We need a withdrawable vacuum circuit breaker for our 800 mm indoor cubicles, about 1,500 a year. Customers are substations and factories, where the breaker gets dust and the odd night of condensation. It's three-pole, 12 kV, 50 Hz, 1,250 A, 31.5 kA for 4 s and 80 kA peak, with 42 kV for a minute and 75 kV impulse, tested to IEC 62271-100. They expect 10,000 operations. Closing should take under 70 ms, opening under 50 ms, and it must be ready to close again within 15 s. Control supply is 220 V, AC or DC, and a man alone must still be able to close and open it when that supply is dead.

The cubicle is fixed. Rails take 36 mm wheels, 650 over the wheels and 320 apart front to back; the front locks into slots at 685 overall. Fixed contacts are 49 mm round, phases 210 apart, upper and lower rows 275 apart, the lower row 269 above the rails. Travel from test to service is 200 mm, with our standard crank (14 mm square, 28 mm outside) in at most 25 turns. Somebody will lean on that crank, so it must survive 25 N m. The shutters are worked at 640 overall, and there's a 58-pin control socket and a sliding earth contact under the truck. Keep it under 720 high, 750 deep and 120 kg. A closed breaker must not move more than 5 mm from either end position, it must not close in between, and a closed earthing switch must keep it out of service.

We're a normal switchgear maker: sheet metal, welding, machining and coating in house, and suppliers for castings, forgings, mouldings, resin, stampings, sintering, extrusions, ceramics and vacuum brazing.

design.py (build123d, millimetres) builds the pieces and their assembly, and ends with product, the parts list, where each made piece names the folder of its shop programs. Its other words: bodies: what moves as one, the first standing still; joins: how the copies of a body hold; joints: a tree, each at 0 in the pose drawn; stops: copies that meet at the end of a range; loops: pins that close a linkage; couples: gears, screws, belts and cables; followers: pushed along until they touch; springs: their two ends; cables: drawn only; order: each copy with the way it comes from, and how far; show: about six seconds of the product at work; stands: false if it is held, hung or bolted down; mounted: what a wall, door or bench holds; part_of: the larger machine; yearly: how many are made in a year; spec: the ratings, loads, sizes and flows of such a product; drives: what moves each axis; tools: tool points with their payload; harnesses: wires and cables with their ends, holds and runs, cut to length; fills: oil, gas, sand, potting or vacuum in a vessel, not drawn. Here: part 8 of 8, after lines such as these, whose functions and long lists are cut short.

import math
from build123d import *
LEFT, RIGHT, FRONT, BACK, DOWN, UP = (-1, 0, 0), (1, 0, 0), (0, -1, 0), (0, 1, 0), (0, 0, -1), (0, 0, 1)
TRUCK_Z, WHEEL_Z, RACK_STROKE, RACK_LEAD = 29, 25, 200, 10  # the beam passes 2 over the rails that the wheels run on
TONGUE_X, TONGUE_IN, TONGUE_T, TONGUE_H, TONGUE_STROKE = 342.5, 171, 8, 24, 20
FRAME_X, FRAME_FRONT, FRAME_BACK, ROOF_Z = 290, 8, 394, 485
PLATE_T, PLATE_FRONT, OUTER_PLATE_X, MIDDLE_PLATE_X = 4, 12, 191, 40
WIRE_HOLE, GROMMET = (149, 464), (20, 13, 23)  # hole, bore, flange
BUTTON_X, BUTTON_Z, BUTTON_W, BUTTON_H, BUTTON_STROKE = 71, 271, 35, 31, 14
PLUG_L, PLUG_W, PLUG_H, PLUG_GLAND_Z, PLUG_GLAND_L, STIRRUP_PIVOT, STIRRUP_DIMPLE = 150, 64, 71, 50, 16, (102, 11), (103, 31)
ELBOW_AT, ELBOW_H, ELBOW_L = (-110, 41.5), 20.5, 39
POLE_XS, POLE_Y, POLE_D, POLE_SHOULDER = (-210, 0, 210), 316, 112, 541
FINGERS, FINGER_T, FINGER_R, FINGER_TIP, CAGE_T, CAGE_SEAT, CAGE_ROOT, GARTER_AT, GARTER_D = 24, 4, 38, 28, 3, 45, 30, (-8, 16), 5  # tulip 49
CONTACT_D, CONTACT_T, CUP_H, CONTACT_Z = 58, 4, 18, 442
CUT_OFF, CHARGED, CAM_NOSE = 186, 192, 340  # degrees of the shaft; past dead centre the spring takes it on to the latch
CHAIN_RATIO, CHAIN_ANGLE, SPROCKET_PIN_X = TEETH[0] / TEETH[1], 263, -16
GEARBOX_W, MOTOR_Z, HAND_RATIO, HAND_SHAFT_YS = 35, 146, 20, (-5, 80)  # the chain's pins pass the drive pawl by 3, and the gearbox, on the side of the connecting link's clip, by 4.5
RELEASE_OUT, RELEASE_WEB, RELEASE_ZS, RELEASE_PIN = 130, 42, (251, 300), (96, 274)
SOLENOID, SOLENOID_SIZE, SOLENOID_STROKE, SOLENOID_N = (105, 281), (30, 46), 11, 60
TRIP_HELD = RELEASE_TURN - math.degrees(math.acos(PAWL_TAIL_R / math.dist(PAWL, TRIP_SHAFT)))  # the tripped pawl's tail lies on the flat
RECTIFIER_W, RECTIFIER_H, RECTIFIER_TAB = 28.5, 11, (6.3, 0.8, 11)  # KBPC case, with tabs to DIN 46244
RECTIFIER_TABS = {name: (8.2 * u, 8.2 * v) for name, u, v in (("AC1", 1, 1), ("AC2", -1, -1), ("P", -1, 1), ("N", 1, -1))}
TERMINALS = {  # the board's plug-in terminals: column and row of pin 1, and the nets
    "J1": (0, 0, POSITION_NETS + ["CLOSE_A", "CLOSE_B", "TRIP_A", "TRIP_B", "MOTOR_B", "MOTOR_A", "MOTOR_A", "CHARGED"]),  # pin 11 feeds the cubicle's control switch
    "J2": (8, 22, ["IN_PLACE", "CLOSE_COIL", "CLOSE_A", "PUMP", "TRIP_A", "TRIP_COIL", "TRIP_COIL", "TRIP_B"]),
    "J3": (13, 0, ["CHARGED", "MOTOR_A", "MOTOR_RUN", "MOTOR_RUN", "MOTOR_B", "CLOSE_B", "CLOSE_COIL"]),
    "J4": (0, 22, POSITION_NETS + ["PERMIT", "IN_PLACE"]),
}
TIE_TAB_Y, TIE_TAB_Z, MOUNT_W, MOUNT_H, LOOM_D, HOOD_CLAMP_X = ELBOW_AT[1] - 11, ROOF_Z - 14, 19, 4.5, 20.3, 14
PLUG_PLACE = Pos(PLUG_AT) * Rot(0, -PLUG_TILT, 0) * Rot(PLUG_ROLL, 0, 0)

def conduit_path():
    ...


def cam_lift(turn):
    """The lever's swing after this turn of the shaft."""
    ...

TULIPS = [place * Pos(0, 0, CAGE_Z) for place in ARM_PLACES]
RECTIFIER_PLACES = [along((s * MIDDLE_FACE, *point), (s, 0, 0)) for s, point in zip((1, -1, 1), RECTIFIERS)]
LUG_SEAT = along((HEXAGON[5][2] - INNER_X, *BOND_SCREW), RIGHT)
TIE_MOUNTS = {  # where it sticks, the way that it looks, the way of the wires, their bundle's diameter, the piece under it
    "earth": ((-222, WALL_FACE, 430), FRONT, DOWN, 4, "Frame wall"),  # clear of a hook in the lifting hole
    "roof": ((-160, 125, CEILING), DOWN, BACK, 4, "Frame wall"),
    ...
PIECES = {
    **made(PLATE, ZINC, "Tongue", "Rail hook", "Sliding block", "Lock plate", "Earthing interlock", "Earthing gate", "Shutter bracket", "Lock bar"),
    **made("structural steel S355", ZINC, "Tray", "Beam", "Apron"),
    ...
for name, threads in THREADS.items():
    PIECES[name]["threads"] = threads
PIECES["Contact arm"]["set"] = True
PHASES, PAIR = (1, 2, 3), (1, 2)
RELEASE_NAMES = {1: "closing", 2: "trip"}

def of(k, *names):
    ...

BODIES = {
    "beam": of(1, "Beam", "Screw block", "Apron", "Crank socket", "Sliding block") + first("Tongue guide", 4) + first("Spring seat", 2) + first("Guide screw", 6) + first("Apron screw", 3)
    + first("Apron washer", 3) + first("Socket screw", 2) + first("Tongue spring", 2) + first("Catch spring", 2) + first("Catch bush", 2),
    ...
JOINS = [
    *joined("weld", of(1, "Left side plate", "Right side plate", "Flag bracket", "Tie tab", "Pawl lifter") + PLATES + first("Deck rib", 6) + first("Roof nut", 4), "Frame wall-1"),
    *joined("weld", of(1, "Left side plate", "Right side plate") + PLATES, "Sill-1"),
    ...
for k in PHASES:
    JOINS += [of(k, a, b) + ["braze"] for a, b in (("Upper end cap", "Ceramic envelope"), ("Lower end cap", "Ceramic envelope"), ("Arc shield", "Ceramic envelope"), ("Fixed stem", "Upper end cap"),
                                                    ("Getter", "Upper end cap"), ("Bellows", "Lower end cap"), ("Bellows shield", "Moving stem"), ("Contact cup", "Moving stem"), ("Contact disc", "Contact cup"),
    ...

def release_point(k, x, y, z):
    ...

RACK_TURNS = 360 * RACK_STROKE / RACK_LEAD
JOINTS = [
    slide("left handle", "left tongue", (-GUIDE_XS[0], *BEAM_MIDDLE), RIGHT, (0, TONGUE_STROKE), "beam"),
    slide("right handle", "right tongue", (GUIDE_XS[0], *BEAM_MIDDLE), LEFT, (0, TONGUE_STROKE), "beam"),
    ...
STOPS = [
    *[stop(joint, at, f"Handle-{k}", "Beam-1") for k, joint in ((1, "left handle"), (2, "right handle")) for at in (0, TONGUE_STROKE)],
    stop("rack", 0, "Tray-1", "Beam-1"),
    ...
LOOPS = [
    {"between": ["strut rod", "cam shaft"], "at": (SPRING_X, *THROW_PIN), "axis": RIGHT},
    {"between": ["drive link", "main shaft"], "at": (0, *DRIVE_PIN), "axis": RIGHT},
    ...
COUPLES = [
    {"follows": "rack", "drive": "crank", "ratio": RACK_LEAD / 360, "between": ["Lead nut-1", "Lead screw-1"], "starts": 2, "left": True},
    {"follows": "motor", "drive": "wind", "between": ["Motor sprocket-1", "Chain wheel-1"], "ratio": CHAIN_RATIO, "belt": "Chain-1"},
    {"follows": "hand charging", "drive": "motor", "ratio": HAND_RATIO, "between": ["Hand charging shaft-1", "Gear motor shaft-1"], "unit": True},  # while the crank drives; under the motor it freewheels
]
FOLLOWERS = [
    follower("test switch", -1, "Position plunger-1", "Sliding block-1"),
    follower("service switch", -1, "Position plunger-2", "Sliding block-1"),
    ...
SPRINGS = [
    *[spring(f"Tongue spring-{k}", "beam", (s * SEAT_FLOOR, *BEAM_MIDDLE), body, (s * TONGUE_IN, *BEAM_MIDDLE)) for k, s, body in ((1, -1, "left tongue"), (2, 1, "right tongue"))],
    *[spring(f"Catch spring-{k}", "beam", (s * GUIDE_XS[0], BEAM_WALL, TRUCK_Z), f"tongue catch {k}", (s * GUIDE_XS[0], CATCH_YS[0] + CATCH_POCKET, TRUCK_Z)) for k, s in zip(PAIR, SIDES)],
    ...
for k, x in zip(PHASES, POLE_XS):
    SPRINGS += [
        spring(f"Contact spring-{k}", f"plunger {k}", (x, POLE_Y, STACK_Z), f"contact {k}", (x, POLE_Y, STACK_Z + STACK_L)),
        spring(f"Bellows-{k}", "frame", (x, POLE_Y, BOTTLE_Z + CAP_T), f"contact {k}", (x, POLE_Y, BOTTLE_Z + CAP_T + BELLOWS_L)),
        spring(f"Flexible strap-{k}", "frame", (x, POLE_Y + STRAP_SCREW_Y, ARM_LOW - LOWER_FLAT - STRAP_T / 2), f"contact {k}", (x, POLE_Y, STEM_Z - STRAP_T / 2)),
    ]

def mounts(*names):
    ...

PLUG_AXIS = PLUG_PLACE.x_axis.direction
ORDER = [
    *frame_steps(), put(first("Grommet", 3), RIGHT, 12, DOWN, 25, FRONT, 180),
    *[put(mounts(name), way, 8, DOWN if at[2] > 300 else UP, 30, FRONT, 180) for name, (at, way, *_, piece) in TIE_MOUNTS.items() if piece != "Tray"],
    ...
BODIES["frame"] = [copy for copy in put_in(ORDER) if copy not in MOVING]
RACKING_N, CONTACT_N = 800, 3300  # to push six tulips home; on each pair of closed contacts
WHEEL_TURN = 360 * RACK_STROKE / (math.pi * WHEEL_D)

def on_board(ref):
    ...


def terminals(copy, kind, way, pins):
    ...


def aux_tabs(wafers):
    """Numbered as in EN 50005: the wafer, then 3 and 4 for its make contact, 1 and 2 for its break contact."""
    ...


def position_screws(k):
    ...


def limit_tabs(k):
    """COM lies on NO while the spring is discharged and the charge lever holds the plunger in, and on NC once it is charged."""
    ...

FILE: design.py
def rectifier_tabs(k):
    place = RECTIFIER_PLACES[k - 1]
    tabs = {name: tuple((place * Pos(u, v, RECTIFIER_H + RECTIFIER_TAB[2] / 2)).position) for name, (u, v) in RECTIFIER_TABS.items()}
    return terminals(f"Rectifier-{k}", "spade 6.3", tuple(place.z_axis.direction), tabs) | {"row": BACK}


def rectified(name, rectifier, load, amps):
    """The load's own two leads go on its rectifier's plus and minus."""
    return [[f"{name}_{pole}", f"{rectifier}.{pole}", f"{load}.{lead}", WIRE, amps] for pole, lead in zip("PN", PAIR)]


def leads(copy, at, way):
    return {"on": copy, "by": "lead", "at": at, "out": way, "row": RIGHT, "pitch": 3}


def tied(*names):
    return {name: {"tie": mounts(name)[0], "at": tuple(Vector(at) + Vector(way) * (MOUNT_H + bundle / 2)), "along": run} for name in names for at, way, run, bundle, _ in [TIE_MOUNTS[name]]}

def from_board(ref, *ends):
    """A wire from each pin in turn. The coils take 1 A, the motor 0.7."""
    return [[net, f"{ref}.{pin}", end, WIRE, 1 if net.startswith(("CLOSE", "TRIP", "PERMIT", "IN_PLACE")) else 0.7 if net.startswith("MOTOR") else 0.5] for pin, (net, end) in enumerate(zip(TERMINALS[ref][2], ends), 1)]


def in_hood(x, z):
    return tuple((PLUG_PLACE * Pos(x, PLUG_W / 2, z)).position)


def laced(*via):
    return {"via": list(via), "cover": "ties"}


WIRE, SPARE_TABS, CONDUIT_LINE = "1.5 mm2 grey", aux_tabs(range(4, 9)), conduit_path()
COIL_LEADS = (SOLENOID[0], RELEASE_WEB - 12, SOLENOID[1] - 13)
HARNESSES = [
    {"name": "Releases", "after": "Position flag-1",
     "ends": {"J2": on_board("J2"), "aux": aux_tabs(PAIR), "rectifier": rectifier_tabs(2), "coil": leads("Solenoid-2", release_point(2, *COIL_LEADS), UP)},
     "holds": tied("trip") | {"fork": {"at": (-108, 90, 330), "along": FRONT}},
     "runs": [["J2", 50, "fork"], laced("fork", 100, (-85, 72, 322), "trip"), ["trip", 105, (-66, 114, 385), "aux"], ["fork", 80, "rectifier"], ["rectifier", 70, "coil"]],
     "wires": from_board("J2", "aux.11", "aux.12", "aux.13", "aux.14", "aux.23", "aux.24", "rectifier.AC1", "rectifier.AC2") + rectified("TRIP", "rectifier", "coil", 1)},
    {"name": "Drive", "after": "Position flag-1",
     "ends": {"J3": on_board("J3") | {"fitted_in_place": True}, "limit switch": limit_tabs(1), "ready switch": limit_tabs(2),
              "coil rectifier": rectifier_tabs(1), "coil": leads("Solenoid-1", COIL_LEADS, DOWN), "motor rectifier": rectifier_tabs(3), "motor": leads("Gear motor-1", (75, 36, MOTOR_Z), FRONT)},
     "holds": tied("left", "middle", "right", "limit", "wall", "knee") | {"fork": {"at": (88, 105, 222), "along": FRONT}},
     "runs": [["J3", 125, (-100, 105, 455), (-112, 125, 472), "left"], laced("left", 80, (-MIDDLE_PLATE_X, *WIRE_HOLE), "middle", 77, (MIDDLE_PLATE_X, *WIRE_HOLE), "right"),
              laced("right", 95, "limit", 70, "limit switch"), ["limit", 70, "ready switch"], laced("right", 75, "wall", 137, "knee", 95, "fork"),
              ["fork", 90, "coil rectifier"], ["coil rectifier", 60, "coil"], ["fork", 95, "motor rectifier"], ["motor rectifier", 80, (88, 14, 168), "motor"]],
     "wires": from_board("J3", "limit switch.NC", "limit switch.COM", "limit switch.NO", "motor rectifier.AC1", "motor rectifier.AC2", "coil rectifier.AC2", "ready switch.COM")
     + [["CLOSE_READY", "ready switch.NC", "coil rectifier.AC1", WIRE, 1]] + rectified("CLOSE", "coil rectifier", "coil", 1) + rectified("MOTOR", "motor rectifier", "motor", 0.7)},
    {"name": "Truck", "after": "@truck",
     "ends": {"J4": on_board("J4"), "test": position_screws(1), "service": position_screws(2)},
     "holds": tied("upper", "waist", "lower", "tray", "front", "rear"),
     "runs": [laced("J4", 140, "upper", 93, "waist", 98, "lower", 105, "tray"), ["tray", 75, "service"], laced("tray", 90, "front", 108, "rear", 65, "test")],
     "wires": from_board("J4", "test.13", "test.14", "service.13", "service.14", "service.23", "service.24")
     + [[net, f"service.{pin}", f"test.{pin}", WIRE, 1] for net, pin in (("PERMIT", 23), ("IN_PLACE", 24))]},
    {"name": "Control cable", "after": "@plug",
     "ends": {"plug": {"on": "Plug hood-1", "drawn": "Plug insert-1", "by": "heavy-duty 58", "at": in_hood(PLUG_L / 2, 22), "out": tuple(PLUG_PLACE.z_axis.direction), "fitted_in_place": True},
              "J1": on_board("J1"), "aux": SPARE_TABS, "stud": {"on": "Earth stud-1", "by": "ring M5", "at": tuple(LUG_SEAT.position), "out": (0, 1, 1), "row": RIGHT}},
     "holds": tied("roof", "earth") | {"hood": {"by": "Plug hood-1", "at": in_hood(HOOD_CLAMP_X, PLUG_GLAND_Z), "along": tuple(-PLUG_AXIS)},
                               "tab": {"tie": "Tie tab-1", "at": (*ELBOW_AT, TIE_TAB_Z), "along": DOWN}, "fork": {"at": (-128, 82, 440), "along": BACK}},
     "runs": [["plug", 80, "hood"], {"via": ["hood", 582, *[tuple(CONDUIT_LINE @ (1 - k / 30)) for k in range(31)], (ELBOW_AT[0] - 5.5, ELBOW_AT[1], ROOF_Z + ELBOW_H - 5.5), "tab"], "dressed": True},
              laced("tab", 68, "fork"), ["fork", 60, "J1"], ["fork", 120, (-112, 122, 420), "aux"], ["fork", 70, "roof", 115, (-OUTER_PLATE_X, *WIRE_HOLE), "earth", 115, "stud"]],
     "wires": from_board("J1", *[f"plug.{pin}" for pin in range(1, 13)]) + [[f"AUX_{tab}", f"aux.{tab}", f"plug.{pin}", WIRE, 0.5] for pin, tab in enumerate(SPARE_TABS["pins"], 21)]
     + [["PE", "stud.1", "plug.58", "2.5 mm2 green-yellow"]]},
]

product = {
    "name": "Withdrawable vacuum circuit breaker, 12 kV 1250 A 31.5 kA",
    "yearly": 1500,
    "part_of": "switchgear cubicle",
    "stands": False,
    "mounted": ["Beam-1"],  # the cubicle holds the beam by its tongues, and carries the wheels on its rails
    "pieces": PIECES,
    "bodies": BODIES,
    "joins": JOINS,
    "joints": JOINTS,
    "stops": STOPS,
    "loops": LOOPS,
    "couples": COUPLES,
    "followers": FOLLOWERS,
    "springs": SPRINGS,
    "fills": [{"in": f"Ceramic envelope-{k}", "of": "vacuum", "litres": 0.5} for k in PHASES],
    "drives": [
        {"joint": "wind", "by": ["Gear motor-1", "Gear motor shaft-1"], "rated": round(40 * CHAIN_RATIO * 0.95), "peak": round(60 * CHAIN_RATIO * 0.95), "speed": round(84 / CHAIN_RATIO), "brake": False},
        *[{"joint": f"{name} solenoid", "by": of(k, "Solenoid", "Solenoid plunger"), "rated": SOLENOID_N, "peak": SOLENOID_N, "speed": 1000, "brake": False} for k, name in RELEASE_NAMES.items()],
    ],
    "tools": [{"on": f"Contact disc-{k}", "at": (x, POLE_Y, CONTACT_Z), "payload_kg": 0} for k, x in zip(PHASES, POLE_XS)],
    # Main circuit, each phase 12 kV 1250 A: upper tulip, arm, terminal, interrupter, strap, lower terminal, arm, tulip.
    # The contacts close at 0.65 m/s over the last 6 mm, and part at 1.1 until the damper takes them; the spring is wound in 8 s, one turn of the chain wheel.
    # Control supply: 220 V DC or AC, 4 A, fused in the cubicle, by the 58-pin plug and the conduit to the control board. On DC the leads A are plus, as the blow-out magnets and the relay's diode ask.
    # Each load hangs straight on its bridge rectifier, in which its current freewheels: the contacts before it break no inductive current.
    # Charging motor, 0.7 A: from the board through the first limit switch to its rectifier, by the harness Drive.
    # Closing solenoid, 1 A: from the board's anti-pumping relay through a position switch, a break contact of the auxiliary switch and the second limit switch to its rectifier, by Truck, Releases and Drive.
    # Trip solenoid, 1 A: from the board through a make contact of the auxiliary switch to its rectifier, by Releases.
    # Signals: the other contacts of the auxiliary and position switches go to the plug, by Control cable.
    # Earth: plug to earth stud, 2.5 mm2; the frame through truck bolts, tray and earthing bar to the cubicle.
    "cables": [],
    "harnesses": HARNESSES,
    "order": ORDER,
    "show": [
        {"move": {"left handle": TONGUE_STROKE, "right handle": TONGUE_STROKE}, "seconds": 0.3},
        {"move": {"left handle": 0, "right handle": 0, "close button": BUTTON_STROKE}, "seconds": 0.3},
        {"move": {"close button": 0, "open button": BUTTON_STROKE}, "seconds": 0.3},  # it is racked in open and discharged
        {"move": {"open button": 0, "trip latch": 0}, "seconds": 0.2},
        {"move": {"crank": RACK_TURNS, **{f"wheel {k}": WHEEL_TURN for k in range(1, 5)}}, "seconds": 2},
        {"move": {"wind": CHARGED, "fire": 0}, "seconds": 1.3},
        {"move": {"closing solenoid": SOLENOID_STROKE}, "seconds": 0.2},
        *[{"move": {"wind": CHARGED, "fire": turn - CHARGED, "lever": cam_lift(turn + 6)}, "seconds": 0.08, "steady": True} for turn in (196, 212, 230, 250, 268, 284, 360)],
        {"move": {"closing solenoid": 0, "trip latch": -TRIP_HELD}, "seconds": 0.5},
        {"move": {"trip solenoid": SOLENOID_STROKE}, "seconds": 0.2},
        {"move": {"lever": 0}, "seconds": 0.3},
        {"move": {"trip solenoid": 0, "trip latch": 0}, "seconds": 0.2},
    ],
    "spec": {
        "grams": 117500,
        "volts": 12000, "amps": 1250, "hz": 50, "ka": 31.5, "bil_kv": 75, "watts_lost": 210, "cooling": "AN", "ip": "IP00",
        "mates": [[f"Tulip cage-{k}", "tulip 49", tuple((tulip * Pos(0, 0, FINGER_TIP)).position), BACK] for k, tulip in enumerate(TULIPS, 1)],
        "work": [{"drive": "crank", "by": "arm", "out": "rack", "travel": RACK_STROKE, "newtons": RACKING_N}],
        "loads": [{"joint": "crank", "newton_metres": 25}] + [{"joint": f"contact {k}", "newtons": CONTACT_N} for k in PHASES],
        "swap": {"pull": FRONT, "grip": "Handle-1", "release": "left handle", "live": False, "tools": False},
    },
}
